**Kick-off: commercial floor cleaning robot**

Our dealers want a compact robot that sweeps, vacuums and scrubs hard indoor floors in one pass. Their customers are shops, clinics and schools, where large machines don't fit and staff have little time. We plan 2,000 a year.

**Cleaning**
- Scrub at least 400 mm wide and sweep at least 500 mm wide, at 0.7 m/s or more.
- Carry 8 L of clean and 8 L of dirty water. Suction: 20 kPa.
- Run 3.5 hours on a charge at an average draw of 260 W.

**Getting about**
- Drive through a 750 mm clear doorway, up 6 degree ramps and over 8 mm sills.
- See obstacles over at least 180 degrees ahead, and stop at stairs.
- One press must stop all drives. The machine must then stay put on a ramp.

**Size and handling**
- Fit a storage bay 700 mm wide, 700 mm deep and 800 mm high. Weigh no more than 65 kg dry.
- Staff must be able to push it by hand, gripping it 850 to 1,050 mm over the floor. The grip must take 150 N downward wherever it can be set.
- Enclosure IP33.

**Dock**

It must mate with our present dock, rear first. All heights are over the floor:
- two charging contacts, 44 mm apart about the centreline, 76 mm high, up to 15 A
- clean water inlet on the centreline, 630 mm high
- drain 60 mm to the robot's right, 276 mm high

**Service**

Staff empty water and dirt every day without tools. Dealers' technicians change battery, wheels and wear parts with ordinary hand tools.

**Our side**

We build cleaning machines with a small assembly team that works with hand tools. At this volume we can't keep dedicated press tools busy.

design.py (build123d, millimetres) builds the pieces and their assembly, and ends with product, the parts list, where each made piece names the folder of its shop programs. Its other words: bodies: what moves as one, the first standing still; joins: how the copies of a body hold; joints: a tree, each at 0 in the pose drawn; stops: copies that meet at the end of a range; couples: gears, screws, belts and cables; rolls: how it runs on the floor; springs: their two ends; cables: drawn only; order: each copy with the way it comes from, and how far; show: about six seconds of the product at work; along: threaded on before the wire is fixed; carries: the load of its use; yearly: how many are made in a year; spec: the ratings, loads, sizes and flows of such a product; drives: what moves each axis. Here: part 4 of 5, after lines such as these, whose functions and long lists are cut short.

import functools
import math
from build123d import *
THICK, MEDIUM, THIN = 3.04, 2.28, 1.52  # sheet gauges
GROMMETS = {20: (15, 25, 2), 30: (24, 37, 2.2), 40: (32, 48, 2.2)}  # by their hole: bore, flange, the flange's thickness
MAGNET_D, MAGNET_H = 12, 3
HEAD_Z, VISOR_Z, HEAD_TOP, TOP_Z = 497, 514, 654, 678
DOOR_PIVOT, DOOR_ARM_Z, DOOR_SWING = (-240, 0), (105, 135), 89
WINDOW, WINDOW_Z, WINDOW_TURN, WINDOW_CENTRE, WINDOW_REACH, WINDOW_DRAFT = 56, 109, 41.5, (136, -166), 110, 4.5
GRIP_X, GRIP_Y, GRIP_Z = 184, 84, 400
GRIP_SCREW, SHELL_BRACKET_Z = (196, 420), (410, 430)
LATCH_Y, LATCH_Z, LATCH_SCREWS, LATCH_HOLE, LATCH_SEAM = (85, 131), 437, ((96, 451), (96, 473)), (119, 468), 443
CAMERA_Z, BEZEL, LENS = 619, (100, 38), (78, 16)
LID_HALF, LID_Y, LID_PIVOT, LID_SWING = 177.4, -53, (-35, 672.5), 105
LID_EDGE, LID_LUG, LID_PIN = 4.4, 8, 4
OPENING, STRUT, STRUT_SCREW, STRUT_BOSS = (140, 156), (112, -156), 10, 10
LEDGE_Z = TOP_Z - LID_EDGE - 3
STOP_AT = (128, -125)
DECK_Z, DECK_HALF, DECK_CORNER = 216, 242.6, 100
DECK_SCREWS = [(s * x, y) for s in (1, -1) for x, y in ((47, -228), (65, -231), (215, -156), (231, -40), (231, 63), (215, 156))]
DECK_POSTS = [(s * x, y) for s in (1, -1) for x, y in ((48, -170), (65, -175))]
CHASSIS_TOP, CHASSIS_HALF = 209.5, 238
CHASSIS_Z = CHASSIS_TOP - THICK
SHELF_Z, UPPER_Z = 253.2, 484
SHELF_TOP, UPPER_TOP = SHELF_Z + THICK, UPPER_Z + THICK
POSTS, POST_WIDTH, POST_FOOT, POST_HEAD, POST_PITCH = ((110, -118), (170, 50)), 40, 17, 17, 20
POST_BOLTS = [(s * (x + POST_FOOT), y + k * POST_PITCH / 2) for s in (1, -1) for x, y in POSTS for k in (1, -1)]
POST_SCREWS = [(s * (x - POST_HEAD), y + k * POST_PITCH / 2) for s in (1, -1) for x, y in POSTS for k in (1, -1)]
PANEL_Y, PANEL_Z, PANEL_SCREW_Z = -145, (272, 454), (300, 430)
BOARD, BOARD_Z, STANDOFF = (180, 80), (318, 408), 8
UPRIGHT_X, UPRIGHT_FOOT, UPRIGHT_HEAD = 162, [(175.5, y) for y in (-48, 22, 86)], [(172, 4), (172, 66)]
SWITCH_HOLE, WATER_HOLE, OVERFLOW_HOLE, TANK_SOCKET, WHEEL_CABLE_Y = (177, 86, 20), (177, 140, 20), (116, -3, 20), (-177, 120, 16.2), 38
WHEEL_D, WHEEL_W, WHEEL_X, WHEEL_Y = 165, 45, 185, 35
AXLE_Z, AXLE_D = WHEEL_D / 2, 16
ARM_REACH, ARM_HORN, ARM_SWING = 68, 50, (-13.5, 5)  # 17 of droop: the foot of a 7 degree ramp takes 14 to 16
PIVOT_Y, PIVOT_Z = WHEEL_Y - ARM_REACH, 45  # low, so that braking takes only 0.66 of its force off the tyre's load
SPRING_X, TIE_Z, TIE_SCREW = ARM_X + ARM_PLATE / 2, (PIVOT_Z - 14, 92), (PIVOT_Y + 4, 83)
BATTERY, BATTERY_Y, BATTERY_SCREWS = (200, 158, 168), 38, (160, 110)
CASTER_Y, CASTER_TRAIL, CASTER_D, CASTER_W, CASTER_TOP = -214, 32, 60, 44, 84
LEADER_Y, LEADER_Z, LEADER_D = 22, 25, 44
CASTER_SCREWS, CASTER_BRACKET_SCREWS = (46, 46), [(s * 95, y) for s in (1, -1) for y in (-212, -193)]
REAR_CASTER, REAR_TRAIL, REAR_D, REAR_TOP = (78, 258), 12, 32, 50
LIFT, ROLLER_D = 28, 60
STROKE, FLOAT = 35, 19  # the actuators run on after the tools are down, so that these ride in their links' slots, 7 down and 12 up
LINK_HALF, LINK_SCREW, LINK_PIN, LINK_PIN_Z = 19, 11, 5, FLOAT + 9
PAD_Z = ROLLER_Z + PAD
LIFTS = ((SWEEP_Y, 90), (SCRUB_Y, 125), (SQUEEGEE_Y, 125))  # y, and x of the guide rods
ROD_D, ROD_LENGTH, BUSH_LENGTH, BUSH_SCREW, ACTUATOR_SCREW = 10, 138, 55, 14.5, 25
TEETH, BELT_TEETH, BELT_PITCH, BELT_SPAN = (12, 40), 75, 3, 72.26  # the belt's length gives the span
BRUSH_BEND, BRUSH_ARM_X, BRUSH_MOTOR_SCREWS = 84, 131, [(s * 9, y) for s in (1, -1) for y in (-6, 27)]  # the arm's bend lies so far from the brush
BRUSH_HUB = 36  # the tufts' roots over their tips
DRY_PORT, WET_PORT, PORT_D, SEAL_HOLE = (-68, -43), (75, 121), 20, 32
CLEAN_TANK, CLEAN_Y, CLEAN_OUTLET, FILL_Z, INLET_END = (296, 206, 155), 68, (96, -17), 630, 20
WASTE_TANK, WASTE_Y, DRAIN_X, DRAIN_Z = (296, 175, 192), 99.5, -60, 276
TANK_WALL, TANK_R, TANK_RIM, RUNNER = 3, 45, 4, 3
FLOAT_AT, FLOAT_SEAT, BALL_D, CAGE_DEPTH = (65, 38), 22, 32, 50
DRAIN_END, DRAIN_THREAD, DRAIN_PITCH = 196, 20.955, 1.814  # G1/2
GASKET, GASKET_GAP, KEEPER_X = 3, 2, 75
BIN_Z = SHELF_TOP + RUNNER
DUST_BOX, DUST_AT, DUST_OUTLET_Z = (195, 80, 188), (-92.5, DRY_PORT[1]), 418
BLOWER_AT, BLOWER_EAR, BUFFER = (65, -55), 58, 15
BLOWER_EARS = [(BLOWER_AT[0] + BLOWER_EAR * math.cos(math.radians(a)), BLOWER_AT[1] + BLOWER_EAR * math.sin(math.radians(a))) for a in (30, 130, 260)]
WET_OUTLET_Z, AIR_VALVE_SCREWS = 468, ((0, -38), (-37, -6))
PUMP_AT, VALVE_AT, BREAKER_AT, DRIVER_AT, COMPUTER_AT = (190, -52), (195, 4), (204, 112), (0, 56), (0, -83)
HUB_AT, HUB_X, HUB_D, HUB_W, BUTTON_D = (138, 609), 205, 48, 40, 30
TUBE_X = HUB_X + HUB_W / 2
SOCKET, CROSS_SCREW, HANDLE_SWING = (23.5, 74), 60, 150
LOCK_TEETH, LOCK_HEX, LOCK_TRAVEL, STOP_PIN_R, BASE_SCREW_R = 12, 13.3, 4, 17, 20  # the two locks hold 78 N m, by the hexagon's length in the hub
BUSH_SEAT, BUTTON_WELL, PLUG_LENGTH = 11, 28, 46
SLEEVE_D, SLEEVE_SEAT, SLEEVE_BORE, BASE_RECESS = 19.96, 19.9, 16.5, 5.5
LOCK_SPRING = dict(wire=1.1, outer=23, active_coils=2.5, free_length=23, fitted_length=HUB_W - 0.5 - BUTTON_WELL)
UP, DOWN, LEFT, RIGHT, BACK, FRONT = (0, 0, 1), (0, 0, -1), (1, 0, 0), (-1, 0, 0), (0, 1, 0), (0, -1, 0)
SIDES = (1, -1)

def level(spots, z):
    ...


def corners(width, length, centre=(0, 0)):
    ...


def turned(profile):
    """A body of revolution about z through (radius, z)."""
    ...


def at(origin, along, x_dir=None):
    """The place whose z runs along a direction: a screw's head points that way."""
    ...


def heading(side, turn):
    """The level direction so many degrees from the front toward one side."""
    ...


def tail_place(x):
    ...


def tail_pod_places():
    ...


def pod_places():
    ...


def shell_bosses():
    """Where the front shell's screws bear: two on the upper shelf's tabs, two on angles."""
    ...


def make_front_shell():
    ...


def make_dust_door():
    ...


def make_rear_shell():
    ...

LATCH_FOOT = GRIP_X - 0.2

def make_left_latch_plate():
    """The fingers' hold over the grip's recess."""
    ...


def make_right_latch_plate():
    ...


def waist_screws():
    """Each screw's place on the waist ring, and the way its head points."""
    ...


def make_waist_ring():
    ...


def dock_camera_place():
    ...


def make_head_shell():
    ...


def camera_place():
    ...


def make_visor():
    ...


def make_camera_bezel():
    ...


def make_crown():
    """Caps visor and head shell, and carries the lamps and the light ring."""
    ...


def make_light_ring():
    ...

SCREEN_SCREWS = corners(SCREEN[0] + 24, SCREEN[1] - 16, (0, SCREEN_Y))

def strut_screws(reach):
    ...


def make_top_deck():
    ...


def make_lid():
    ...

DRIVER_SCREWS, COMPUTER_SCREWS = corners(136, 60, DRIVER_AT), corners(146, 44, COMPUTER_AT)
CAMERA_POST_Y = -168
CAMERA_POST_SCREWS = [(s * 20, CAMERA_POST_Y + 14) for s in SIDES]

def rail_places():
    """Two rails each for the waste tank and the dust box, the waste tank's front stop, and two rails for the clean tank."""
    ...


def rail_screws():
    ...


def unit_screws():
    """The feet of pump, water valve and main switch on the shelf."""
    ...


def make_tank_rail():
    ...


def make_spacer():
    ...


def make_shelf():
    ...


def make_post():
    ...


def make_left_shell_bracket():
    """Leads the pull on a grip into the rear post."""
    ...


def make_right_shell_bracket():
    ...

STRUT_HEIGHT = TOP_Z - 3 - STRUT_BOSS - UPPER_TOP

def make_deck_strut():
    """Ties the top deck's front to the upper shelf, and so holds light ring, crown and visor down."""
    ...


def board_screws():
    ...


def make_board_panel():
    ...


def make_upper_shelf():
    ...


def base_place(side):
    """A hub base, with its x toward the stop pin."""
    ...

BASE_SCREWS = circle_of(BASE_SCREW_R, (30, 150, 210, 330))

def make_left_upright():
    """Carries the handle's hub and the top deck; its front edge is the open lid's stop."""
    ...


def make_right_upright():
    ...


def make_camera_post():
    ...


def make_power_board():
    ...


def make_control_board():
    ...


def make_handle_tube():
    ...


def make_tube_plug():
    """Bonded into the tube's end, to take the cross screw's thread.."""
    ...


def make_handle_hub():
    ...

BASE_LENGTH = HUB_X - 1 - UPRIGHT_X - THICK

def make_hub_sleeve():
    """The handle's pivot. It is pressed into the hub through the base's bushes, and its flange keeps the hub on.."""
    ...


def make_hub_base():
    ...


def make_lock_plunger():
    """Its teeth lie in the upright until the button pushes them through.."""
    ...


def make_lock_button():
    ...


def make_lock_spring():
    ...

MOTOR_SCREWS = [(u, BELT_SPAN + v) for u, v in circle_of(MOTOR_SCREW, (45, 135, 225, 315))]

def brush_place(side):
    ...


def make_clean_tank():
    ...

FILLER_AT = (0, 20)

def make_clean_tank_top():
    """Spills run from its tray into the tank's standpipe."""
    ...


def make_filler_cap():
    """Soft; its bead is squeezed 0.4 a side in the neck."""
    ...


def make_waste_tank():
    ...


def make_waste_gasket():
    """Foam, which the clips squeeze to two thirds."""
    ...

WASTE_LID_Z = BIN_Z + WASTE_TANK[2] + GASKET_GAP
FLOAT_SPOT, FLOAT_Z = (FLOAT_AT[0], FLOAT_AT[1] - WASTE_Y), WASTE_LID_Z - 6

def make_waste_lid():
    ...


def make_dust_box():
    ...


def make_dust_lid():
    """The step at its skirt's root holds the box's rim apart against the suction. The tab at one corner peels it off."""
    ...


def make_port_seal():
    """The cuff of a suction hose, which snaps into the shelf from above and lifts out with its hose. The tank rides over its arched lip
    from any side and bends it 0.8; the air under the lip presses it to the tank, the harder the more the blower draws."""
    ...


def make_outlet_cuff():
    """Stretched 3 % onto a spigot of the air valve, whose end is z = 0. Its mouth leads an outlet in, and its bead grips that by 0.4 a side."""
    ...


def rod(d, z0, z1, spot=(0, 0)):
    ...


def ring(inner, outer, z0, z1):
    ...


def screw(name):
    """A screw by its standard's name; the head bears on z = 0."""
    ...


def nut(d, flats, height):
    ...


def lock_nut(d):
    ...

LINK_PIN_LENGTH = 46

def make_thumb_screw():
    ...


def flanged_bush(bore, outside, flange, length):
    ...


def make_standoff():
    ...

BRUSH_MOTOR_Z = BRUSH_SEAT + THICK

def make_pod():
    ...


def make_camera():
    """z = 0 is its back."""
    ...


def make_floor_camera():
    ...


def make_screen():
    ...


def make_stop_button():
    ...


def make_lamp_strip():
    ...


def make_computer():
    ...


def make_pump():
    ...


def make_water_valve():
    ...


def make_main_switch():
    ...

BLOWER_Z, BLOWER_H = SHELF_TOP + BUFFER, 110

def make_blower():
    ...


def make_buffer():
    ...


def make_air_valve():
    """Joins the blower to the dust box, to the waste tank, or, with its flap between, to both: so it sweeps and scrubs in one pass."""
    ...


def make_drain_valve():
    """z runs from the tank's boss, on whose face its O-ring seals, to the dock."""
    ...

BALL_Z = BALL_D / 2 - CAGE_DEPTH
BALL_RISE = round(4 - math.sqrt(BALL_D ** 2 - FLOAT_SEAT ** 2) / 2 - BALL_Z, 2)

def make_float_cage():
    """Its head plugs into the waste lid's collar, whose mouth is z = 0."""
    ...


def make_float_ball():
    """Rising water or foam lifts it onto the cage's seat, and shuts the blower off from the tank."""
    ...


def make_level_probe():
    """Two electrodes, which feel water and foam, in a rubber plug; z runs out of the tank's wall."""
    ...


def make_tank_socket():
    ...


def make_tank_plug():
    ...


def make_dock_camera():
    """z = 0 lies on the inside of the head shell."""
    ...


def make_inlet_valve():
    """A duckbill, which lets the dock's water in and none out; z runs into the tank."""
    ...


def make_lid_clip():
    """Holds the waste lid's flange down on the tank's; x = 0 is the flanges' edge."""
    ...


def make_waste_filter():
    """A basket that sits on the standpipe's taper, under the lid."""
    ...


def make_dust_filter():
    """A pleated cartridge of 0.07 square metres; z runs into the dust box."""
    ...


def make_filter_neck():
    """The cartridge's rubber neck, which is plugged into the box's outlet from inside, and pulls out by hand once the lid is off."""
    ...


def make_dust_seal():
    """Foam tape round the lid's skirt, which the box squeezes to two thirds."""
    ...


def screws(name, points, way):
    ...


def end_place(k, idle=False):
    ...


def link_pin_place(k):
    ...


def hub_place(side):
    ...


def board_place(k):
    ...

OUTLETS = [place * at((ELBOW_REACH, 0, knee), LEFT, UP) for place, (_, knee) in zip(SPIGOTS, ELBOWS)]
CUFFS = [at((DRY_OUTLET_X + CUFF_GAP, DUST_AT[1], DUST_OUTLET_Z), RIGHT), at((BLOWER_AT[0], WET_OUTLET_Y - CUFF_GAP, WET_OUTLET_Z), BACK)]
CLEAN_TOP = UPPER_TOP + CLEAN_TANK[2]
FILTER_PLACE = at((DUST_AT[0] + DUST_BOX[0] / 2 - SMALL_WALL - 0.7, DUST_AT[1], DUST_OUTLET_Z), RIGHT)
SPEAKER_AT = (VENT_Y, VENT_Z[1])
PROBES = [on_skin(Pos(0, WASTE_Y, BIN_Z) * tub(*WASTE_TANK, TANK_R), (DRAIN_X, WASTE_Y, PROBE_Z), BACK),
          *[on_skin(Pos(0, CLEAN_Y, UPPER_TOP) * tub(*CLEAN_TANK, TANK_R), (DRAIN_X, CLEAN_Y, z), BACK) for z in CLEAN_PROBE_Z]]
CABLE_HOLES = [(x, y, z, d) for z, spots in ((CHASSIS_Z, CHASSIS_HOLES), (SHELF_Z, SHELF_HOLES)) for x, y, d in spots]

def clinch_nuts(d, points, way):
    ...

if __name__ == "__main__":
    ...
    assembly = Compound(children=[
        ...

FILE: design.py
        *screws("ISO7380 M4x10", level(DECK_SCREWS + DECK_POSTS, DECK_Z), UP),  # Deck screw
        *[Pos(x, y, CHASSIS_TOP) * make_spacer() for x, y in POST_BOLTS],  # Spacer
        Pos(0, 0, SHELF_Z) * make_shelf(),  # Shelf-1
        *[Location((s * x, y, SHELF_TOP), (0, 0, 90 - 90 * s)) * post for post in [make_post()] for s in SIDES for x, y in POSTS],  # Post
        *screws("ISO4762 M6x60", level(POST_BOLTS, SHELF_TOP + THICK), UP),  # Post bolt
        *clinch_nuts(6, level(POST_BOLTS, CHASSIS_Z), DOWN),  # Post nut
        Pos() * make_left_shell_bracket(),  # Left shell bracket-1
        Pos() * make_right_shell_bracket(),  # Right shell bracket-1
        *[at((s * POSTS[1][0], POSTS[1][1], z), (-s, 0, 0)) * screw("ISO7380 M4x6") for s in SIDES for z in SHELL_BRACKET_Z],  # Shell bracket screw
        *[place * make_tank_rail() for place in rail_places()],  # Tank rail
        *screws("ISO7380 M4x6", rail_screws(), UP),  # Rail screw
        *[Pos(x, y, SHELF_TOP) * make_buffer() for x, y in BLOWER_EARS],  # Blower buffer
        Pos(*BLOWER_AT, CHASSIS_TOP) * ring(29, 40, 0, BLOWER_Z - CHASSIS_TOP),  # Muffler-1
        Pos(*BLOWER_AT, BLOWER_Z) * make_blower(),  # Blower-1
        *screws("ISO7380 M4x6", level(BLOWER_EARS, BLOWER_Z + 3), UP),  # Blower screw
        Pos() * make_air_valve(),  # Air valve-1
        *screws("ISO7380 M4x10", [(BLOWER_AT[0] + u, BLOWER_AT[1] + v, BLOWER_Z + BLOWER_H + 3) for u, v in AIR_VALVE_SCREWS], UP),  # Air valve screw
        *[Pos(*port, SHELF_TOP) * seal for seal in [make_port_seal()] for port in (DRY_PORT, WET_PORT)],  # Port seal
        *[place * cuff for cuff in [make_outlet_cuff()] for place in CUFFS],  # Outlet cuff
        Pos(*TANK_SOCKET[:2], SHELF_TOP) * make_tank_socket(),  # Tank socket-1
        Pos(*TANK_SOCKET[:2], SHELF_Z - 3) * nut(16, 19, 3),  # Tank socket nut-1
        Pos(*TANK_SOCKET[:2], SHELF_TOP) * make_tank_plug(),  # Tank plug-1
        Pos(*PUMP_AT, SHELF_TOP) * make_pump(),  # Pump-1
        Pos(*VALVE_AT, SHELF_TOP) * make_water_valve(),  # Water valve-1
        Pos(*BREAKER_AT, SHELF_TOP) * make_main_switch(),  # Main switch-1
        *screws("ISO7380 M4x5", level(unit_screws(), SHELF_TOP + 2), UP),  # Unit screw
        Pos() * make_board_panel(),  # Board panel-1
        *[at((s * (POSTS[0][0] + THICK), POSTS[0][1], z), (s, 0, 0)) * screw("ISO7380 M4x6") for s in SIDES for z in PANEL_SCREW_Z],  # Panel screw
        *[at((x, PANEL_Y + THICK, z), BACK) * make_standoff() for x, z in board_screws()],  # Standoff
        board_place(0) * make_power_board(),  # Power board-1
        board_place(1) * make_control_board(),  # Control board-1
        *screws("ISO7380 M3x6", [(x, PANEL_Y + THICK + STANDOFF + 1.6, z) for x, z in board_screws()], BACK),  # Board screw
        Pos(0, 0, UPPER_Z) * make_upper_shelf(),  # Upper shelf-1
        *screws("ISO7380 M5x10", level(POST_SCREWS, UPPER_TOP), UP),  # Shelf screw
        *clinch_nuts(5, level(POST_SCREWS, UPPER_Z - THICK), DOWN),  # Shelf nut
        Pos() * make_front_shell(),  # Front shell-1
        *screws("TAPPING 3.5x13", [(x, y + (THICK, MEDIUM)[k // 2], z) for k, (x, y, z) in enumerate(shell_bosses())], BACK),  # Shell screw
        Pos() * make_floor_camera(),  # Floor camera-1
        *[place * pod for pod in [make_pod()] for place in pod_places()[:5] + tail_pod_places()],  # Sensor pod
        pod_places()[5] * make_pod(),  # Visor pod-1
        Pos(0, WASTE_Y, BIN_Z) * make_waste_tank(),  # Waste tank-1
        Pos(*WET_PORT, BIN_Z + WASTE_TANK[2] - 50) * make_waste_filter(),  # Waste filter-1
        Pos(0, WASTE_Y, WASTE_LID_Z - GASKET_GAP) * make_waste_gasket(),  # Waste gasket-1
        Pos(0, WASTE_Y, WASTE_LID_Z) * make_waste_lid(),  # Waste lid-1
        Pos(*FLOAT_AT, FLOAT_Z) * make_float_cage(),  # Float cage-1

        Pos(*FLOAT_AT, FLOAT_Z + BALL_Z) * make_float_ball(),  # Float ball-1
        *[Location((0, WASTE_Y + s * (WASTE_TANK[1] / 2 + TANK_RIM), WASTE_LID_Z), (0, 0, 90 * s)) * make_lid_clip() for s in SIDES],  # Lid clip
        *[place * make_level_probe() for place in PROBES],  # Level probe
        at((DRAIN_X, DRAIN_END, DRAIN_Z), BACK, LEFT) * make_drain_valve(),  # Drain valve-1
        Pos(*DUST_AT, BIN_Z) * make_dust_box(),  # Dust box-1
        FILTER_PLACE * make_dust_filter(),  # Dust filter-1
        FILTER_PLACE * make_filter_neck(),  # Filter neck-1
        Pos(*DUST_AT, BIN_Z + DUST_BOX[2]) * make_dust_seal(),  # Dust seal-1
        Pos(*DUST_AT, BIN_Z + DUST_BOX[2]) * make_dust_lid(),  # Dust lid-1
        Pos() * make_dust_door(),  # Dust door-1
        Pos() * make_rear_shell(),  # Rear shell-1
        *[at((s * GRIP_SCREW[0], GRIP_Y, GRIP_SCREW[1]), BACK) * make_thumb_screw() for s in SIDES],  # Grip screw
        Pos() * make_left_latch_plate(),  # Left latch plate-1
        Pos() * make_right_latch_plate(),  # Right latch plate-1
        *[at((s * (LATCH_FOOT + 2.5), y, z), (s, 0, 0)) * screw("ISO4762 M3x12") for s in SIDES for y, z in LATCH_SCREWS],  # Latch screw
        *[at((s * (LATCH_FOOT - 3.6), y, z), (-s, 0, 0), UP) * lock_nut(3) for s in SIDES for y, z in LATCH_SCREWS],  # Latch nut
        Pos() * make_waist_ring(),  # Waist ring-1
        *[at(point, way) * screw("ISO7380 M3x8") for point, way in waist_screws()],  # Waist screw
        Pos() * make_head_shell(),  # Head shell-1
        dock_camera_place() * make_dock_camera(),  # Dock camera-1
        Pos() * make_left_upright(),  # Left upright-1
        Pos() * make_right_upright(),  # Right upright-1
        *screws("ISO7380 M5x10", [(s * x, y, UPPER_TOP + THICK) for s in SIDES for x, y in UPRIGHT_FOOT], UP),  # Upright screw
        *clinch_nuts(5, [(s * x, y, UPPER_Z) for s in SIDES for x, y in UPRIGHT_FOOT], DOWN),  # Upright nut
        at((UPRIGHT_X + THICK, *SPEAKER_AT), LEFT) * turned([(0, 0), (12, 0), (12, 14), (20, 24), (20, 27), (18, 27), (4, 21), (0, 22)]),  # Speaker-1
        Pos(*COMPUTER_AT, UPPER_TOP) * make_computer(),  # Computer-1
        *screws("ISO7380 M4x5", level(COMPUTER_SCREWS, UPPER_TOP + 2), UP),  # Computer screw
        Pos() * make_camera_post(),  # Camera post-1
        *screws("ISO7380 M4x6", level(CAMERA_POST_SCREWS, UPPER_TOP + MEDIUM), UP),  # Camera post screw
        at((0, CAMERA_POST_Y, CAMERA_Z), FRONT, LEFT) * make_camera(),  # Camera-1
        *screws("ISO7380 M3x6", [(s * 22, CAMERA_POST_Y + MEDIUM, CAMERA_Z) for s in SIDES], BACK),  # Camera screw
        Pos(0, CLEAN_Y, UPPER_TOP) * make_clean_tank(),  # Clean tank-1
        Pos(0, CLEAN_Y, CLEAN_TOP) * make_clean_tank_top(),  # Clean tank top-1
        Pos(FILLER_AT[0], CLEAN_Y + FILLER_AT[1], CLEAN_TOP + 16) * make_filler_cap(),  # Filler cap-1
        at((0, CLEAN_Y + CLEAN_TANK[1] / 2 + INLET_END, FILL_Z), FRONT) * make_inlet_valve(),  # Inlet valve-1
        Pos() * make_visor(),  # Visor-1
        camera_place() * make_camera_bezel(),  # Camera bezel-1
        Pos() * make_crown(),  # Crown-1
        Pos(0, 0, HEAD_TOP + 3) * make_lamp_strip(),  # Lamp strip-1
        Pos() * make_light_ring(),  # Light ring-1
        Pos() * make_top_deck(),  # Top deck-1
        *screws("ISO7380 M4x6", [(s * x, y, LEDGE_Z + 3) for s in SIDES for x, y in UPRIGHT_HEAD], UP),  # Top screw
        *[Pos(s * STRUT[0], STRUT[1], UPPER_TOP) * strut for strut in [make_deck_strut()] for s in SIDES],  # Deck strut
        *screws("TAPPING 3.5x13", level(strut_screws(STRUT_SCREW), UPPER_TOP + STRUT_HEIGHT - MEDIUM), DOWN),  # Boss screw
        *screws("ISO7380 M4x6", level(strut_screws(-STRUT_SCREW), UPPER_Z), DOWN),  # Strut screw
        Pos() * make_screen(),  # Screen-1
        *screws("TAPPING 2.9x9.5", level(SCREEN_SCREWS, TOP_Z - 11.5), DOWN),  # Screen screw
        Pos(*STOP_AT, TOP_Z) * make_stop_button(),  # Stop button-1
        Pos(*STOP_AT, TOP_Z - 8) * nut(16, 20, 5),  # Stop button nut-1
        Pos() * make_lid(),  # Lid-1
        *[at((s * (LID_HALF + 5.7), *LID_PIVOT), (-s, 0, 0)) * rod(LID_PIN, 0, 12) for s in SIDES],  # Lid pin
        *[base_place(s) * base for base in [make_hub_base()] for s in SIDES],  # Hub base
        *[base_place(s) * at((u, v, -THICK), DOWN) * screw("ISO7380 M4x12") for s in SIDES for u, v in BASE_SCREWS],  # Base screw
        *[base_place(s) * Pos(STOP_PIN_R, 0, BASE_LENGTH - 14) * rod(6, 0, 20) for s in SIDES],  # Stop pin
        *[hub_place(s) * hub for hub in [make_handle_hub()] for s in SIDES],  # Handle hub
        *[base_place(s) * at((0, 0, z), way) * flanged_bush(20, 22, 27, 12) for s in SIDES for z, way in ((BASE_RECESS, DOWN), (BASE_LENGTH, UP))],  # Hub bush
        *[base_place(s) * make_hub_sleeve() for s in SIDES],  # Hub sleeve
        *[hub_place(s) * Pos(0, 0, UPRIGHT_X + THICK - HUB_X) * make_lock_plunger() for s in SIDES],  # Lock plunger
        *[hub_place(s) * Pos(0, 0, BUTTON_WELL) * make_lock_spring() for s in SIDES],  # Lock spring
        *[hub_place(s) * make_lock_button() for s in SIDES],  # Lock button
        Pos() * make_handle_tube(),  # Handle tube-1
        *[hub_place(s) * Pos(0, -CROSS_SCREW, HUB_W / 2 + 15.8) * screw("ISO10642 M4x16") for s in SIDES],  # Tube screw
        *[at((s * TUBE_X, HUB_AT[0] - SOCKET[0], HUB_AT[1]), FRONT, LEFT) * make_tube_plug() for s in SIDES],  # Tube plug
    ])


# ---------------------------------------------------------------- product

def copies(name, last, first=1):
    return [f"{name}-{k}" for k in range(first, last + 1)]


def share(name, each, k):
    """The copies of the k-th of several like units."""
    return copies(name, each * (k + 1), each * k + 1)


def made(material, finish, *names, **words):
    return {name: {"folder": name.lower().replace(" ", "_"), "material": material, "finish": finish, **words} for name in names}


def unit(sold_as, material, finish, words=None, **grams):
    """A bought unit: its pieces by name, with their weights."""
    return {name.replace("_", " "): {"bought": sold_as, "material": material, "finish": finish, "grams": g, **(words or {}).get(name, {})}
            for name, g in grams.items()}


def thread(d, start, end, male=False, pitch=None):
    return {"male": male, "d": d, "pitch": pitch or {3: 0.5, 4: 0.7, 5: 0.8, 6: 1, 8: 1.25}[d], "from": list(start), "to": list(end)}


def tapped(d, spots, z0, z1):
    return {"threads": [thread(d, (x, y, z0), (x, y, z1)) for x, y in spots]}


def put(names, way=None, travel=40, **words):
    return {"put": [names] if isinstance(names, str) else list(names), **({"from": list(way), "travel": travel} if way is not None else {}), **words}


def group(name, steps, way, travel):
    return [{"group": name, "steps": steps}, put("@" + name, way, travel)]


def hinge(name, on, moves, point, axis, **words):
    return {"name": name, "type": "hinge", "on": on, "moves": moves, "at": list(point), "axis": list(axis), **words}


def normal(place):
    return tuple(Plane(place).z_dir)


WHITE, BLACK, POWDER, STEEL = "#e6e6e8 plastic", "#141414 plastic", "black paint", "mild steel S235"
# Screws that go into tapped metal or clinch nuts are ordered with a locking patch, which their names don't say
# M3 and M4 screws of light parts hold in 3 mm of tapped steel, the height of an M4 nut; M5 and M6 go into clinch nuts
STANDARD = {
    "ISO7380 M3x5": ["Cover screw"], "ISO7380 M3x6": ["Board screw", "Camera screw"],
    "ISO7380 M3x8": ["Motor screw", "Brush motor screw", "Lidar screw", "Waist screw"],
    "ISO7380 M3x10": ["Drive boss screw", "Idle boss screw", "Brush screw"], "ISO7380 M4x5": ["Unit screw", "Computer screw"],
    "ISO7380 M4x6": ["Driver screw", "Panel screw", "Top screw", "Contact screw", "Door bracket screw", "Angle screw", "Rail screw",
                     "Camera post screw", "Link screw", "Blower screw", "Socket screw", "Shell bracket screw", "Strut screw"],
    "ISO7380 M4x8": ["Tail screw"], "ISO7380 M4x10": ["Brush arm screw", "Deck screw", "Air valve screw"],
    "ISO7380 M4x12": ["Plate screw", "Base screw"], "ISO7380 M5x8": ["Caster screw"],
    "ISO7380 M5x10": ["Battery screw", "Tray screw", "Cradle screw", "Tie screw", "Bracket screw", "Shelf screw", "Upright screw"],
    "ISO7380 M5x12": ["Guide screw"], "ISO7380 M8x40": ["Pivot screw"], "ISO4762 M3x12": ["Latch screw"], "ISO4762 M4x8": ["Actuator screw"],
    "ISO4762 M4x10": ["Bush screw"], "ISO4762 M6x60": ["Post bolt"], "ISO4762 M8x12": ["Lower spring screw"], "ISO4762 M8x16": ["Upper spring screw"],
    "ISO4762 M8x30": ["Pinch screw"], "ISO4026 M8x10": ["Axle screw"], "ISO10642 M4x16": ["Tube screw"], "TAPPING 3.5x13": ["Shell screw", "Boss screw"], "TAPPING 2.9x9.5": ["Screen screw"],
    "ISO4032 M5": ["Contact nut"], "ISO10511 M3": ["Latch nut"], "ISO7040 M5": ["Door nut"], "ISO7040 M8": ["Pivot nut", "Caster nut", "Spring nut"],
    "CLINCH M5": ["Cradle nut", "Tray nut", "Tie nut", "Bracket nut", "Shelf nut", "Upright nut"], "CLINCH M6": ["Post nut"],
    "ISO2338 4x12": ["Lid pin"], "DIN6799 4": ["Link clip"], f"MAGNET {MAGNET_D}x{MAGNET_H}": ["Magnet"],
    "BEARING 608": ["Bearing outer", "Bearing inner"],  # stainless, with two rubber seals
}
PIECES = {
    **made("PC-ABS", WHITE, "Skirt", "Tail cover", "Skirt door", "Front shell", "Dust door", "Rear shell", "Head shell", "Top deck",
           "Lid"),
    **made("PC-ABS", "#dcdcd6 plastic", "Left latch plate", "Right latch plate"),
    **made("PC-ABS", "#b4b4b6 plastic", "Crown"),
    **made("ABS", BLACK, "Slot deck", "Waist ring", "Camera bezel", "Belt cover", "Hose spigot", "Dip tube", "Drip bar"),
    **made("TPU", BLACK, "Squeegee end"),
    **made("ABS", "grey plastic", "Dust box", "Dust lid", "Sweep tray"),
    **made("ABS", "#e0481c plastic", "Lock button"),
    **made("PC", "#0c0c0c plastic", "Visor", "Corner window"),
    **made("PC", "#4df5fa plastic", "Light ring"),
    **made("PP", "#d8dde0 plastic", "Clean tank", "Clean tank top"),
    **made("PP", "#50565c plastic", "Waste tank", "Waste lid"),
    **made("rubber EPDM", "black rubber", "Filler cap", "Port seal", "Outlet cuff"),
    **made("PA6-GF30 V0", BLACK, "Contact block"),
    **made(STEEL, POWDER, "Chassis", "Left wheel bracket", "Right wheel bracket", "Battery tray", "Cradle tie", "Wheel arm", "Caster bracket", "Tail bracket",
           "Door bracket", "Angle", "Tank rail", "Shelf", "Post", "Left shell bracket", "Right shell bracket", "Board panel", "Upper shelf", "Camera post", "Deck strut",
           "Left brush arm", "Right brush arm"),
    **made("structural steel S355", POWDER, "Left upright", "Right upright"),
    **made("stainless steel 304", POWDER, "Drive plate", "Idle plate", "Sweep drive plate", "Sweep idle plate"),
    **made("stainless steel 303", "stainless steel", "Dog shaft", "Hub sleeve"),
    **made("hardened shaft steel", "chrome", "Guide rod"),
    **made("stainless steel 304", "stainless steel", "Float link"),
    **made("stainless spring steel 301", "stainless steel", "Scrub spring", "Squeegee spring"),
    **made("alloy steel 42CrMo4", "nickel", "Lock plunger", "Pivot sleeve"),
    **made("spring steel", "steel", "Arm spring", "Lock spring"),
    **made("aluminium 6063-T6", "#1c1c1c aluminium", "Sweep hood", "Scrub hood", "Squeegee channel", "Door arm"),
    **made("aluminium 6063-T6", "#a8abb0 aluminium", "Handle tube"),
    **made("aluminium 6061-T6", "aluminium", "Spacer", "Drive boss", "Idle boss", "Tube plug"),
    **made("aluminium 6061-T6", "#e6e6e8 paint", "Hub base"),
    **made("aluminium A380", "#e6e6e8 paint", "Handle hub"),
    **made("brass C360", "nickel", "Charging contact"),
    **made("rubber NBR", "black rubber", "Front blade", "Rear blade", "Sweep lip"),
    **made("foam", "black rubber", "Waste gasket"),  # soft closed-cell EPDM, 10 kPa at a quarter's squeeze
    **made("FR4", "green", "Power board", "Control board"),
    **{name: {"bought": sold_as, **({"finish": "stainless steel"} if sold_as.startswith(("ISO7380", "ISO4762", "ISO10642")) else {})}
       for sold_as, names in STANDARD.items() for name in names},
    **unit("brushless hub motor 6.5 inch, 24 V 150 W, 5 N m, with tyre, Hall sensors, 1024-line encoder and 8 N m spring-applied brake with release lever, IP65",
           "steel", "#161616 paint", Hub_motor_stator=1800, Hub_motor_wheel=1400),
    **unit("twin-wheel swivel castor 60 mm with leading wheels, 60 kg", "PA6", BLACK,
           {"Caster_plate": tapped(5, corners(*CASTER_SCREWS), CASTER_TOP, CASTER_TOP - 5)}, Caster_plate=220, Caster_leg=230, Caster_wheels=170,
           Caster_leaders=90),
    **unit("swivel castor 32 mm, stem M8, 25 kg", "steel", "black steel",
           {"Rear_caster_stem": {"threads": [thread(8, (0, 0, REAR_TOP), (0, 0, REAR_TOP + 14), True)]}}, Rear_caster_stem=20, Rear_caster_fork=40,
           Rear_caster_wheel=14),
    **unit("LiFePO4 battery 25.6 V 36 Ah, sealed IP65, with protection board, thermistor and blind-mate plug", "ABS", "#24405c plastic",
           {"Battery": tapped(5, corners(*BATTERY_SCREWS), 0, 9)}, Battery=8600),
    **unit("blind-mate battery socket 60 A, with floating contacts", "PA6", BLACK, Battery_socket=24),
    **unit("large washer ISO7093 M8, 24 x 2", "mild steel", "zinc steel", Pivot_washer=6.2),
    **unit("shoulder screw 6 x 30, M5, ISO 7379", "steel", "black steel", {"Door_pivot": {"threads": [thread(5, (0, 0, -32.4), (0, 0, -39.5), True)]}},
           Door_pivot=10.4),
    **{name: unit("knurled thumb screw M4 x 12", "stainless steel", "#7a4a26 plastic",
                  {"Screw": {"threads": [thread(4, (0, 0, 0), (0, 0, -12), True)]}}, Screw=8)["Screw"]
       for name in ("Thumb screw", "Keeper screw", "Grip screw")},
    **unit("flat knurled thumb screw M4 x 12, DIN 653", "stainless steel", "black steel", {"End_screw": {"threads": [thread(4, (0, 0, 0), (0, 0, -12), True)]}},
           End_screw=6.5),
    **unit("hardened dowel pin 6 m6 x 20, ISO 8734", "hardened steel", "steel", Stop_pin=4.4),
    **unit("slotted spring pin ISO 8752 4 x 20, stainless", "stainless steel", "stainless steel", Dog_pin=1.2),
    **unit("slotted spring pin ISO 8752 2.5 x 24, stainless", "stainless steel", "stainless steel", Pulley_pin=0.6),
    **unit(f"grooved clevis pin {LINK_PIN} x {LINK_PIN_LENGTH}", "stainless steel", "stainless steel", Link_pin=7.8),
    **{f"{size} grommet": {"bought": f"rubber grommet for a {hole} mm hole, {hole} x {GROMMETS[hole][0]}, 3 mm panel", "material": "rubber",
                           "finish": "black rubber", "grams": grams, "flexible": True}
       for size, hole, grams in (("Small", 20, 2.17), ("Medium", 30, 4), ("Large", 40, 7))},
    **unit("split cable gland for a 30 mm hole, five leads, IP65", "rubber", "black rubber", Cable_gland=14),
    **unit("worm-drive hose clip 20 to 32", "stainless steel", "stainless steel", Hose_clip=6),
    **unit("ear hose clip 8", "stainless steel", "stainless steel", Ear_clip=1),
    **unit("ear hose clip 14", "stainless steel", "stainless steel", Overflow_clip=2.5),
    **unit("flanged polymer bush 14 x 16 x 8", "acetal", "grey plastic", Arm_bush=0.8),
    **unit("flanged polymer bush 20 x 22 x 12", "acetal", "grey plastic", Hub_bush=1.5),
    **unit("flanged linear ball bush 10 x 19 x 55, oval flange, stainless, sealed", "stainless steel", "stainless steel", Linear_bush=85),
    **unit(f"linear actuator 24 V 150 N, 10 mm/s, stroke {STROKE}, self-locking, with two limit switches, IP65", "aluminium", "aluminium",
           Lift_actuator=210, Lift_rod=35),
    **unit("brushless motor 42 mm, 24 V 78 W, 0.25 N m, 3000 rpm, with Hall sensors and built-in driver, IP65", "steel", "black steel",
           {"Roller_motor": tapped(3, [(u, v - BELT_SPAN) for u, v in MOTOR_SCREWS], 0, -6)}, Roller_motor=400, Roller_rotor=90),
    **unit(f"timing pulley HTD 3M, {TEETH[0]} teeth, D bore 5", "aluminium", "aluminium", Motor_pulley=3),
    **unit(f"timing pulley HTD 3M, {TEETH[1]} teeth, without flanges, bore 8, cross-drilled", "aluminium", "aluminium", Roller_pulley=35),
    **unit(f"timing belt HTD 3M, 9 wide, {BELT_TEETH * BELT_PITCH} long", "rubber", "black rubber", {"Belt": {"flexible": True}}, Belt=4.4),
    **unit("bristle roller brush 60 x 340", "PA6", "#30343a plastic", Sweep_roller=290),
    **unit("microfibre scrub roller 60 x 440", "PA6", "#222222 plastic", Scrub_roller=430),
    **unit("worm gear motor 46 x 32, 24 V 10 W, 150 rpm, 0.35 N m, D shaft 6 tapped M3, IP65", "zinc", "steel",
           {"Brush_motor": tapped(3, BRUSH_MOTOR_SCREWS, BRUSH_MOTOR_Z, BRUSH_MOTOR_Z + 6), "Brush_shaft": tapped(3, [(0, 0)], BRUSH_HUB, BRUSH_HUB + 7)},
           Brush_motor=155, Brush_shaft=12),
    **unit("side brush 200 mm, 30 nylon tufts, D bore 6", "PA6", "#2a2a2a plastic", Side_brush=40),
    **unit("dual hub motor driver 24 V, 2 x 15 A, CAN, with soft start, enable input and two brake outputs", "aluminium", "black steel", Wheel_driver=330),
    **unit("2D lidar 5 V 2 W, 25 m", "PC", BLACK, Lidar=170),
    **unit("line laser drop sensor 5 V 1 W, looking 35 degrees down", "ABS", BLACK, Drop_sensor=14),
    **unit("infrared drop sensor 5 V 0.2 W", "ABS", BLACK, Cliff_sensor=5),
    **unit("self-adhesive piezo contact sensor strip 180 x 14, with amplifier, 5 V", "PVC", BLACK, Contact_strip=5),
    **unit("twin ultrasonic sensor 5 V, IP67", "ABS", WHITE, Sensor_pod=16),
    **unit("twin ultrasonic sensor 5 V, IP67, black", "ABS", BLACK, Visor_pod=16),
    **unit("structured-light colour camera, USB, 5 V 2.5 W", "aluminium", BLACK, {"Camera": tapped(3, [(22, 0), (-22, 0)], 0, 6)}, Camera=75),
    **unit("floor depth camera, USB, 5 V 1.5 W", "ABS", BLACK, Floor_camera=22),
    **unit("wide-angle colour camera, USB, 5 V 1 W", "ABS", BLACK, Dock_camera=16),
    **unit("7 inch touchscreen 12 V 4 W", "glass", "#202020 plastic", Screen=210),
    **unit("navigation computer 12 V 20 W, with Wi-Fi, 4G and inertial unit", "aluminium", "black steel", Computer=520),
    **unit("low mushroom emergency stop switch, 30 mm head, M16 neck, 2 NC", "PA6", "#d8202c plastic",
           {"Stop_button": {"threads": [thread(16, (0, 0, 0), (0, 0, -14), True, 1)]},
            "Stop_button_nut": {"threads": [thread(16, (0, 0, 0), (0, 0, 5), False, 1)]}}, Stop_button=22, Stop_button_nut=2),
    **unit("RGB lamp strip 24 V 10 W, sleeved", "PVC", "white plastic", Lamp_strip=32),
    **unit("speaker 40 mm, 8 ohm 3 W", "steel", BLACK, Speaker=32),
    **unit("push-in level probe with two stainless electrodes, 5 V", "rubber", "black rubber", Level_probe=4),
    **unit("ball float shut-off 32 mm in a gauze cage", "PP", "white plastic", Float_cage=14, Float_ball=8),
    **unit("push-pull plug and panel socket M16, 5 poles, IP67", "PA6", BLACK,
           {"Tank_socket": {"threads": [thread(16, (0, 0, 0), (0, 0, -14), True, 1)]}, "Tank_socket_nut": {"threads": [thread(16, (0, 0, 0), (0, 0, 3), False, 1)]}},
           Tank_socket=6, Tank_socket_nut=1, Tank_plug=8),
    **unit("brushless bypass blower 24 V 250 W, 20 kPa, with built-in driver", "PA6-GF30", "#383c40 plastic",
           {"Blower": tapped(4, AIR_VALVE_SCREWS, BLOWER_H, BLOWER_H - 8)}, Blower=980),
    **unit("rubber buffer 15 x 15, M4 stud and M4 hole", "rubber", "black rubber",
           {"Blower_buffer": {"threads": [thread(4, (0, 0, 0), (0, 0, -10), True), thread(4, (0, 0, BUFFER), (0, 0, BUFFER - 4))]}}, Blower_buffer=7),
    **unit("acoustic foam tube 40 x 30", "foam", "grey rubber", Muffler=3),
    **unit("proportional three-way air flap valve 24 V 3 W", "ABS", "grey plastic", Air_valve=170),
    **unit("diaphragm pump 24 V 5 W, 200 mL/min, with strainer", "PP", "white plastic", Pump=110),
    **unit("solenoid water valve 24 V 3 W, normally closed", "PP", "white plastic", Water_valve=60),
    **unit("motorised ball valve DN15, 24 V 3 W, G1/2 with O-ring", "PP", "blue plastic",
           {"Drain_valve": {"threads": [thread(DRAIN_THREAD, (0, 0, 0), (0, 0, -12), True, DRAIN_PITCH)]}}, Drain_valve=95),
    **unit("duckbill check valve 11 mm", "silicone", "grey rubber", Inlet_valve=1),
    **unit("rocker circuit breaker 40 A, 32 V", "PA6", BLACK, Main_switch=55),
    **unit("spring clip 30 mm", "stainless steel", "stainless steel", {"Lid_clip": {"flexible": True}}, Lid_clip=3),
    **unit("stainless mesh basket 37 x 62", "stainless steel", "stainless steel", Waste_filter=14),
    **unit("pleated filter cartridge 52 x 125, with rubber neck", "PP", "white plastic", {"Filter_neck": {"material": "rubber"}}, Dust_filter=45,
           Filter_neck=4),
    **unit("self-adhesive foam tape 6 x 3", "foam", "black rubber", Dust_seal=1.5),
    **unit("hexagon standoff M3 x 8, male and female", "brass", "brass",
           {"Standoff": {"threads": [thread(3, (0, 0, 0), (0, 0, -6), True), thread(3, (0, 0, STANDOFF), (0, 0, STANDOFF - 6))]}}, Standoff=1.5),
}

HANDS, ROLLERS, TOOLS = ("left", "right"), ("sweep", "scrub"), ("sweep deck", "scrub deck", "squeegee")
END_PLATES = (("Sweep drive plate-1", "Sweep idle plate-1"), ("Drive plate-1", "Idle plate-1"))
BODIES, JOINTS, JOINS, STOPS, COUPLES, SPRINGS, DRIVES = {"frame": ["Chassis-1"]}, [], [], [], [], [], []

# The running gear
BODIES |= {"caster": ["Caster leg-1"], "caster wheels": ["Caster wheels-1"], "caster leaders": ["Caster leaders-1"]}
JOINTS += [hinge("caster swivel", "frame", "caster", (0, CASTER_Y, CASTER_TOP - 15), UP),
           hinge("caster roll", "caster", "caster wheels", (0, CASTER_Y - CASTER_TRAIL, CASTER_D / 2), LEFT),
           hinge("leader roll", "caster", "caster leaders", (0, CASTER_Y + LEADER_Y, LEADER_Z), LEFT)]
for k, (hand, side) in enumerate(zip(HANDS, SIDES)):
    n, x, y = k + 1, side * REAR_CASTER[0], REAR_CASTER[1]
    BODIES |= {f"{hand} arm": [f"Wheel arm-{n}", *share("Arm bush", 2, k), f"Lower spring screw-{n}", f"Hub motor stator-{n}", f"Axle screw-{n}",
                               f"Pinch screw-{n}"],
               f"{hand} wheel": [f"Hub motor wheel-{n}"],
               f"{hand} rear fork": [f"Rear caster fork-{n}"], f"{hand} rear wheel": [f"Rear caster wheel-{n}"]}
    JOINTS += [hinge(f"{hand} arm", "frame", f"{hand} arm", (side * SPRING_X, PIVOT_Y, PIVOT_Z), LEFT, range=list(ARM_SWING)),
               hinge(f"{hand} wheel", f"{hand} arm", f"{hand} wheel", (side * WHEEL_X, WHEEL_Y, AXLE_Z), LEFT),
               hinge(f"{hand} rear swivel", "frame", f"{hand} rear fork", (x, y, REAR_TOP - 8), UP),
               hinge(f"{hand} rear roll", f"{hand} rear fork", f"{hand} rear wheel", (x, y + REAR_TRAIL, REAR_D / 2), LEFT)]
    JOINS += [[bush, f"Wheel arm-{n}", "press"] for bush in share("Arm bush", 2, k)] + [[f"Hub motor stator-{n}", f"Wheel arm-{n}", "clamp"]]
    STOPS += [{"joint": f"{hand} arm", "at": end, "between": [f"Hub motor stator-{n}", f"{hand.title()} wheel bracket-1"]} for end in ARM_SWING]
    SPRINGS += [{"copy": f"Arm spring-{n}", "from": [f"{hand} arm", [side * SPRING_X, WHEEL_Y, AXLE_Z + ARM_HORN]],
                 "to": ["frame", [side * SPRING_X, WHEEL_Y, CHASSIS_Z - THICK]]}]
    DRIVES += [{"joint": f"{hand} wheel", "by": [f"Hub motor stator-{n}", f"Hub motor wheel-{n}"], "rated": 5, "peak": 12, "speed": 560, "brake": True}]

# The three lifts, the rollers and the side brushes
for k, tool in enumerate(TOOLS):
    n, point = k + 1, [0, LIFTS[k][0], PAD_Z + LINK_PIN_Z]
    BODIES |= {f"{tool} rod": [f"Lift rod-{n}", f"Link pin-{n}", f"Link clip-{n}"],
               tool: [f"Float link-{n}", *share("Link screw", 2, k), *share("Guide rod", 2, k), *share("Guide screw", 2, k)]}
    JOINTS += [{"name": f"{tool} lift", "type": "slide", "on": "frame", "moves": f"{tool} rod", "at": [*point[:2], PAD_Z + 60], "axis": DOWN,
                "range": [0, STROKE]},
               {"name": f"{tool} float", "type": "slide", "on": f"{tool} rod", "moves": tool, "at": point, "axis": UP, "range": [0, FLOAT],
                "after": {f"{tool} lift": LIFT}, "holds_by": "load"}]  # the floor carries the tool
    STOPS += [{"joint": f"{tool} float", "at": end, "between": [f"Link pin-{n}", f"Float link-{n}"]} for end in (0, FLOAT)]
    DRIVES += [{"joint": f"{tool} lift", "by": [f"Lift actuator-{k + 1}", f"Lift rod-{k + 1}"], "rated": 150, "peak": 200, "speed": 10,
                "brake": True}]
for k, name in enumerate(ROLLERS):
    n, ratio = k + 1, TEETH[1] / TEETH[0]
    BODIES[TOOLS[k]] += [f"{name.title()} hood-1", *END_PLATES[k], *[f"{piece}-{n}" for piece in ("Drive boss", "Idle boss", "Roller motor", "Belt", "Belt cover")],
                         *[copy for piece, each in (("Bearing outer", 3), ("Drive boss screw", 3), ("Idle boss screw", 3), ("Plate screw", 2),
                                 ("Thumb screw", 2), ("Motor screw", 4), ("Cover screw", 2)) for copy in share(piece, each, k)]]
    BODIES |= {f"{name} roller": [f"{name.title()} roller-1", f"Dog shaft-{n}", f"Dog pin-{n}", f"Roller pulley-{n}", f"Pulley pin-{n}",
                                  *share("Bearing inner", 3, k)], f"{name} rotor": [f"Roller rotor-{n}", f"Motor pulley-{n}"]}
    JOINTS += [hinge(f"{name} roller", TOOLS[k], f"{name} roller", (end_place(k) * Pos(0, 0, -7)).position, LEFT),
               hinge(f"{name} rotor", TOOLS[k], f"{name} rotor", (end_place(k) * Pos(0, BELT_SPAN, -10)).position, LEFT)]
    COUPLES += [{"follows": f"{name} rotor", "drive": f"{name} roller", "between": [f"Motor pulley-{n}", f"Roller pulley-{n}"], "belt": f"Belt-{n}"}]
    JOINS += [[f"Dog pin-{n}", f"Dog shaft-{n}", "press"], [f"Pulley pin-{n}", f"Dog shaft-{n}", "press"],
              [f"Motor pulley-{n}", f"Roller rotor-{n}", "glue"]]  # the flat drives, retaining compound keeps it on
    DRIVES += [{"joint": f"{name} roller", "by": [f"Roller motor-{n}", f"Roller rotor-{n}"], "rated": round(0.25 * ratio * 0.95, 2), "peak": 1.5,
                "speed": (5400, 3600)[k]}]
BODIES["sweep deck"] += ["Left brush arm-1", "Right brush arm-1", *copies("Sweep lip", 2), "Sweep tray-1", "Hose spigot-1", "Hose clip-1",
                         *copies("Brush arm screw", 4), *copies("Brush motor", 2), *copies("Brush motor screw", 8)]
BODIES["scrub deck"] += ["Drip bar-1", "Ear clip-6", *copies("Scrub spring", 2)]
BODIES["squeegee"] += ["Squeegee channel-1", "Front blade-1", "Rear blade-1", "Dip tube-1", *copies("Squeegee end", 2), *copies("End screw", 2), "Hose clip-2",
                       *copies("Squeegee spring", 2)]
SPRINGS += [{"copy": f"{name} spring-{n}", "from": [tool, [side * x, y, PAD_Z]], "to": ["frame", [side * x, y, CHASSIS_Z - BUSH_LENGTH]]}
            for name, tool, (y, x) in zip(("Scrub", "Squeegee"), TOOLS[1:], LIFTS[1:]) for n, side in enumerate(SIDES, 1)]
for n, (hand, side) in enumerate(zip(HANDS, SIDES), 1):
    BODIES[f"{hand} brush"] = [f"Brush shaft-{n}", f"Side brush-{n}", f"Brush screw-{n}"]
    JOINTS += [hinge(f"{hand} brush", "sweep deck", f"{hand} brush", (brush_place(side) * Pos(0, 0, BRUSH_MOTOR_Z + 7)).position,
                     Vector(normal(brush_place(side))) * -side)]
    DRIVES += [{"joint": f"{hand} brush", "by": [f"Brush motor-{n}", f"Brush shaft-{n}"], "rated": 0.35, "peak": 0.9, "speed": 900}]

# What the hand moves, and the waste tank's float
BODIES |= {"handle": ["Handle tube-1", *copies("Handle hub", 2), *copies("Hub sleeve", 2), *copies("Tube plug", 2), *copies("Tube screw", 2),
                      *copies("Lock spring", 2)],
           "float": ["Float ball-1"], "lid": ["Lid-1"], "skirt door": ["Skirt door-1", "Door arm-1", "Magnet-1"],
           "dust drawer": ["Dust box-1", "Dust filter-1", "Filter neck-1", "Dust lid-1", "Dust seal-1", "Dust door-1", "Magnet-4"]}
JOINTS += [hinge("handle", "frame", "handle", (HUB_X + 5, *HUB_AT), RIGHT, range=[0, HANDLE_SWING],
                 after={f"{hand} button": LOCK_TRAVEL for hand in HANDS}, holds_by=["Lock plunger-1", "Left upright-1"]),
           hinge("lid", "frame", "lid", (LID_HALF - 2, *LID_PIVOT), LEFT, range=[0, LID_SWING], holds_by="hand"),
           hinge("skirt door", "frame", "skirt door", (*DOOR_PIVOT, sum(DOOR_ARM_Z) / 2), DOWN, range=[0, DOOR_SWING],
                 holds_by=["Magnet-1", "Angle-7"]),
           {"name": "dust drawer", "type": "slide", "on": "frame", "moves": "dust drawer", "at": [*DUST_AT, BIN_Z], "axis": RIGHT, "range": [0, 260],
            "comes_out": True, "holds_by": ["Magnet-4", "Angle-5"]},
           {"name": "float", "type": "slide", "on": "frame", "moves": "float", "at": [*FLOAT_AT, FLOAT_Z + BALL_Z], "axis": UP, "range": [0, BALL_RISE],
            "holds_by": "load"}]

STOPS += [*[{"joint": "handle", "at": end, "between": [f"Handle hub-{n}", f"Stop pin-{n}"]} for end in (0, HANDLE_SWING) for n in (1, 2)],
          {"joint": "lid", "at": 0, "between": ["Lid-1", "Top deck-1"]},
          *[{"joint": "lid", "at": LID_SWING, "between": ["Lid-1", f"{hand.title()} upright-1"]} for hand in HANDS],
          *[{"joint": "float", "at": end, "between": ["Float ball-1", "Float cage-1"]} for end in (0, BALL_RISE)],
          {"joint": "dust drawer", "at": 0, "between": ["Magnet-4", "Angle-5"]},
          {"joint": "skirt door", "at": 0, "between": ["Magnet-1", "Angle-7"]},
          {"joint": "skirt door", "at": DOOR_SWING, "between": ["Door arm-1", "Skirt-1"]}]
for n, (hand, side) in enumerate(zip(HANDS, SIDES), 1):
    BODIES[f"{hand} button"] = [f"Lock button-{n}", f"Lock plunger-{n}"]
    JOINTS += [{"name": f"{hand} button", "type": "slide", "on": "handle", "moves": f"{hand} button", "at": [side * (HUB_X + 18), *HUB_AT],
                "axis": [-side, 0, 0], "range": [0, LOCK_TRAVEL]}]
    STOPS += [{"joint": f"{hand} button", "at": 0, "between": [f"Lock plunger-{n}", f"{hand.title()} upright-1"]},
              {"joint": f"{hand} button", "at": LOCK_TRAVEL, "between": [f"Lock button-{n}", f"Handle hub-{n}"]}]
    SPRINGS += [{"copy": f"Lock spring-{n}", "from": ["handle", [side * (HUB_X + BUTTON_WELL), *HUB_AT]],
                 "to": [f"{hand} button", [side * (HUB_X + BUTTON_WELL + LOCK_SPRING["fitted_length"]), *HUB_AT]]}]
    JOINS += [[f"Lock button-{n}", f"Lock plunger-{n}", "glue"], [f"Hub sleeve-{n}", f"Handle hub-{n}", "press"],
              *[[bush, f"Hub base-{n}", "press"] for bush in share("Hub bush", 2, n - 1)], [f"Cliff sensor-{n}", "Tail bracket-1", "glue"],
              [f"Stop pin-{n}", f"Hub base-{n}", "press"], [f"Tube plug-{n}", "Handle tube-1", "glue"],
              [f"Magnet-{n + 4}", "Tail cover-1", "glue"], [f"Magnet-{n + 4}", f"Angle-{n + 7}", "magnet"],
              [f"Corner window-{n}", "Skirt-1", "glue"], [f"Drop sensor-{n}", f"Corner window-{n}", "glue"],
              [f"Magnet-{n + 1}", "Rear shell-1", "glue"], [f"Magnet-{n + 1}", f"Angle-{n + 2}", "magnet"],
              [f"Lid clip-{n}", "Waste lid-1", "clamp"], [f"Lid clip-{n}", "Waste tank-1", "clamp"]]
JOINS += [[a + "-1" * (not a[-1].isdigit()), b + "-1", how] for a, b, how in (
    ("Hose spigot", "Sweep hood", "glue"), ("Dip tube", "Squeegee channel", "glue"), ("Drip bar", "Scrub hood", "glue"),
    *[(f"{name}-{n}", on, "press") for name, on in (("Port seal", "Shelf"), ("Outlet cuff", "Air valve"), ("Cable gland", "Upper shelf")) for n in (1, 2)],
    ("Muffler", "Blower", "press"), ("Float cage", "Waste lid", "press"), ("Level probe", "Waste tank", "press"),
    ("Contact strip-1", "Skirt", "glue"), ("Contact strip-2", "Tail cover", "glue"), ("Dock camera", "Head shell", "glue"),
    *[(pod, "Tail cover", "glue") for pod in copies("Sensor pod", 7, 6)],
    ("Door arm", "Skirt door", "glue"), ("Magnet-1", "Skirt door", "glue"), ("Dust door", "Dust box", "glue"), ("Magnet-4", "Dust box", "glue"),
    ("Dust seal", "Dust lid", "glue"), ("Dust seal", "Dust box", "press"), ("Filter neck", "Dust box", "press"),
    ("Rear shell", "Shelf", "rests"), ("Waste tank", "Shelf", "rests"), ("Waste filter", "Waste tank", "rests"),
    ("Inlet valve", "Clean tank", "press"), ("Clean tank", "Upper shelf", "rests"), ("Clean tank top", "Clean tank", "weld"),
    ("Filler cap", "Clean tank top", "press"),
    *[(pod, "Front shell", "glue") for pod in copies("Sensor pod", 3)], *[(pod, "Head shell", "glue") for pod in copies("Sensor pod", 5, 4)],
    ("Visor pod", "Visor", "glue"), ("Camera bezel", "Visor", "glue"),
    ("Floor camera", "Front shell", "glue"), ("Lamp strip", "Crown", "glue"), ("Speaker", "Left upright", "glue"),
    *[(probe, "Clean tank", "press") for probe in copies("Level probe", 3, 2)])]
CLINCHED = {"Chassis-1": copies("Post nut", 8), "Cradle tie-1": copies("Tie nut", 2),
            **{f"{hand.title()} wheel bracket-1": share("Cradle nut", 3, k) + share("Tray nut", 2, k) for k, hand in enumerate(HANDS)},
            "Caster bracket-1": copies("Bracket nut", 4), "Tail bracket-1": copies("Bracket nut", 8, 5), "Upper shelf-1": copies("Upright nut", 6),
            **{f"Post-{k + 1}": share("Shelf nut", 2, k) for k in range(4)}}
JOINS += [[clinched, sheet, "press"] for sheet, nuts in CLINCHED.items() for clinched in nuts]
GROMMETED = {sheet: [f"{size} grommet-{n}" for size, hole in zip(("Small", "Medium", "Large"), GROMMETS)
                     for n, spot in enumerate([spot for spot in CABLE_HOLES if spot[3] == hole], 1) if spot[2] == z]
             for sheet, z in (("Chassis-1", CHASSIS_Z), ("Shelf-1", SHELF_Z))}


def both_sides(*names, inward=False, travel=60):
    """Steps for like copies on the left and the right; each entry is a name and its number a side."""
    return [put(share(name, each, k), (side * (1 - 2 * inward), 0, 0), travel) for name, each in names for k, side in enumerate(SIDES)]


def bearing_step(k, way):
    return put([f"Bearing outer-{k}", f"Bearing inner-{k}"], way)


def with_nuts(sheet):
    return [put(sheet), put(CLINCHED[sheet], DOWN, 10)]


def hung_steps(k):
    return [put(share("Guide rod", 2, k), UP), put(share("Guide screw", 2, k), DOWN, 70), put(f"Float link-{k + 1}", UP),
            put(share("Link screw", 2, k), UP)]


def pin_steps(k):
    return [put(f"Link pin-{k + 1}", LEFT, 48), put(f"Link clip-{k + 1}", -Plane(link_pin_place(k)).y_dir, 10)]


def deck_steps(k, extras):
    """A roller deck is built on the bench and hung in; then the roller slides in from its idle end."""
    n, name, out, back = k + 1, ROLLERS[k], (SIDES[k], 0, 0), (-SIDES[k], 0, 0)
    boss = [put(f"Drive boss-{n}"), bearing_step(3 * k + 1, out), bearing_step(3 * k + 2, out), put(END_PLATES[k][0], out),
            put(share("Drive boss screw", 3, k), out),
            *group(f"{name} dog", [put(f"Dog shaft-{n}"), put(f"Dog pin-{n}", BACK)], back, 60),
            put([f"Roller motor-{n}", f"Roller rotor-{n}"], back), put(share("Motor screw", 4, k), out),
            put([f"Roller pulley-{n}", f"Motor pulley-{n}"], out), put(f"Pulley pin-{n}", BACK, 60), put(f"Belt-{n}", in_place="wound"),
            put(f"Belt cover-{n}", out), put(share("Cover screw", 2, k), out)]
    idle = [put(f"Idle boss-{n}"), bearing_step(3 * k + 3, back), put(END_PLATES[k][1], back), put(share("Idle boss screw", 3, k), back)]
    deck = [put(f"{name.title()} hood-1"), *hung_steps(k), *extras, *group(f"{name} drive", boss, out, 90), put(share("Plate screw", 2, k), out)]
    return [*group(TOOLS[k], deck, DOWN, 200), *pin_steps(k),
            put([f"{name.title()} roller-1", *[*copies("Sweep lip", 2), "Sweep tray-1"] * (k == 0)], back, 500),
            *group(f"{name} idler", idle, back, 60), put(share("Thumb screw", 2, k), back)]


def brush_steps(k):
    way = normal(brush_place(SIDES[k]))
    arm = [put(f"{HANDS[k].title()} brush arm-1"), put([f"Brush motor-{k + 1}", f"Brush shaft-{k + 1}"], way, 60),
           put(share("Brush motor screw", 4, k), -Vector(way))]
    return [*group(f"{HANDS[k]} brush arm", arm, UP, 40), put(share("Brush arm screw", 2, k), UP)]


def wheel_steps(k):
    n, out, back = k + 1, (SIDES[k], 0, 0), (-SIDES[k], 0, 0)
    arm = [put(f"Wheel arm-{n}"), put(f"Arm bush-{2 * k + 1}", back), put(f"Arm bush-{2 * k + 2}", out), put(f"Lower spring screw-{n}", UP)]
    return [put(f"Pivot sleeve-{n}", out), *group(f"{HANDS[k]} arm", arm, out, 60), put(f"Pivot washer-{n}", out), put(f"Pivot screw-{n}", out, 60),
            put(f"Pivot nut-{n}", back), put(f"Arm spring-{n}", out),
            put([f"Hub motor stator-{n}", f"Hub motor wheel-{n}"], out, 80), put([f"Axle screw-{n}", f"Pinch screw-{n}"], DOWN)]


def bracket_steps(k):
    steps = [put(f"{HANDS[k].title()} wheel bracket-1"), put(share("Cradle nut", 3, k), DOWN, 10), put(share("Tray nut", 2, k), UP, 10)]
    return [*group(f"{HANDS[k]} wheel bracket", steps, DOWN, 40), put(share("Cradle screw", 3, k), UP)]


def hub_steps(k):
    n, out, back = k + 1, (SIDES[k], 0, 0), (-SIDES[k], 0, 0)
    hub = [put(f"Hub base-{n}"), put(f"Hub bush-{2 * k + 1}", back), put([f"Hub bush-{2 * k + 2}", f"Stop pin-{n}"], out), put(f"Handle hub-{n}", out),
           put(f"Hub sleeve-{n}", back, 60)]
    return group(f"{HANDS[k]} hub", hub, out, 60)


def pod_step(k):
    return put((*copies("Sensor pod", 5), "Visor pod-1", *copies("Sensor pod", 7, 6))[k], normal([*pod_places(), *tail_pod_places()][k]))


TAIL_WAY = normal(tail_place(0))
ORDER = [
    *with_nuts("Chassis-1"), put(GROMMETED["Chassis-1"], UP, 10), *bracket_steps(0), *bracket_steps(1),
    *group("tie", [put("Cradle tie-1"), *both_sides(("Tie nut", 1), inward=True, travel=10)], FRONT, 40), *both_sides(("Tie screw", 1)),
    put(copies("Upper spring screw", 2), DOWN), put(copies("Spring nut", 2), UP), *wheel_steps(0), *wheel_steps(1),
    put(copies("Linear bush", 6), DOWN), put(copies("Bush screw", 12), DOWN),
    *[put([f"Lift actuator-{n}", f"Lift rod-{n}"], DOWN) for n in (1, 2, 3)], put(copies("Actuator screw", 6), DOWN),
    *deck_steps(0, [put("Hose spigot-1", UP), put("Hose clip-1", normal(OUTLETS[0]), 20), *brush_steps(0), *brush_steps(1)]),
    *deck_steps(1, [put("Drip bar-1", UP), put("Ear clip-6", UP), put(copies("Scrub spring", 2), UP, 150)]),
    *group("squeegee", [put("Squeegee channel-1"), *hung_steps(2), put("Dip tube-1", UP, 60), put("Hose clip-2", normal(OUTLETS[1]), 20), put(copies("Squeegee spring", 2), UP, 150)],
           DOWN, 200), *pin_steps(2),
    *group("front caster", [*with_nuts("Caster bracket-1"), put(["Caster plate-1", "Caster leg-1", "Caster wheels-1", "Caster leaders-1"], DOWN),
                            put(copies("Caster screw", 4), UP)], DOWN, 140),
    *group("tail", [*with_nuts("Tail bracket-1"), *[put([f"Rear caster {part}-{n}" for part in ("stem", "fork", "wheel")], DOWN) for n in (1, 2)],
                    put(copies("Caster nut", 2), UP), *both_sides(("Cliff sensor", 1)),
                    *group("contacts", [put("Contact block-1"), put(copies("Charging contact", 2), TAIL_WAY),
                                        put(copies("Contact nut", 2), -Vector(TAIL_WAY))], -Vector(TAIL_WAY), 20),
                                        put("Contact screw-1", -Vector(TAIL_WAY), 15)], BACK, 80), put(copies("Bracket screw", 8), UP),
    put(copies("Angle", 9, 7), DOWN), put(copies("Angle screw", 8, 6), DOWN),
    put(["Wheel driver-1", "Lidar-1", "Battery socket-1"], UP), put([*copies("Driver screw", 4), *copies("Lidar screw", 4), *copies("Socket screw", 2)], UP),
    *group("skirt", [put("Skirt-1"), put("Contact strip-1", BACK), *[step for n, s in enumerate(SIDES, 1)
                                       for step in group(f"window {n}", [put(f"Corner window-{n}"),
                                               put(f"Drop sensor-{n}", -Vector(heading(s, WINDOW_TURN)))], heading(s, WINDOW_TURN), 40)]], UP, 220),
    put("Slot deck-1", UP, 60), put(copies("Deck screw", 16), UP), put(copies("Spacer", 8), UP, 60),
    *group("shelf", [put("Shelf-1"), put(GROMMETED["Shelf-1"], UP, 10), put("Tank socket-1", UP), put("Tank socket nut-1", DOWN),
                     put([*copies("Port seal", 2), *copies("Tank rail", 5), *copies("Angle", 5), *copies("Blower buffer", 3), "Main switch-1"], UP),
                     *group("pump", [put("Pump-1"), put(copies("Ear clip", 3, 2), BACK)], UP, 40),
                     *group("water valve", [put("Water valve-1"), put("Ear clip-4", FRONT), put("Ear clip-5", BACK)], UP, 40),
                     put([*copies("Rail screw", 10), *copies("Angle screw", 5), *copies("Unit screw", 6)], UP)], UP, 60),
    put("Muffler-1", UP, 80), put("Blower-1", UP), put(copies("Blower screw", 3), UP),
    *[step for n in (1, 2, 3, 4) for step in group(f"post {n}", with_nuts(f"Post-{n}"), UP, 40)], put(copies("Post bolt", 8), UP, 70),
    put("Left shell bracket-1", LEFT), put("Right shell bracket-1", RIGHT), *both_sides(("Shell bracket screw", 2), inward=True, travel=20),
    *group("air valve", [put("Air valve-1"), put("Outlet cuff-1", RIGHT), put("Outlet cuff-2", BACK)], UP, 110),
    put(copies("Air valve screw", 2), UP, 120),
    *group("boards", [put("Board panel-1"), put(copies("Standoff", 12), BACK), put(["Power board-1", "Control board-1"], BACK),
                      put(copies("Board screw", 12), BACK)], FRONT, 60), *both_sides(("Panel screw", 2), travel=20),
    *group("upper shelf", [*with_nuts("Upper shelf-1"), put(copies("Cable gland", 2), UP, 20)], UP, 40), put(copies("Shelf screw", 8), UP),
    put("Waist ring-1", UP), *[put(f"Waist screw-{n}", way) for n, (_, way) in enumerate(waist_screws(), 1)],
    put([*copies("Tank rail", 7, 6), "Computer-1"], UP), put([*copies("Rail screw", 14, 11), *copies("Computer screw", 4)], UP),
    put("Camera post-1", UP), put(copies("Camera post screw", 2), UP), put("Camera-1", FRONT), put(copies("Camera screw", 2), BACK),
    *group("head shell", [put("Head shell-1"), pod_step(3), pod_step(4), put("Dock camera-1", FRONT)], UP, 160),
    put(["Left upright-1", "Right upright-1"], UP, 200), put(copies("Upright screw", 6), UP),  # with a bit 200 long
    put("Speaker-1", FRONT, 110),
    *hub_steps(0), *hub_steps(1), *both_sides(("Base screw", 4), ("Lock plunger", 1), inward=True, travel=90), *both_sides(("Lock spring", 1), ("Lock button", 1)),
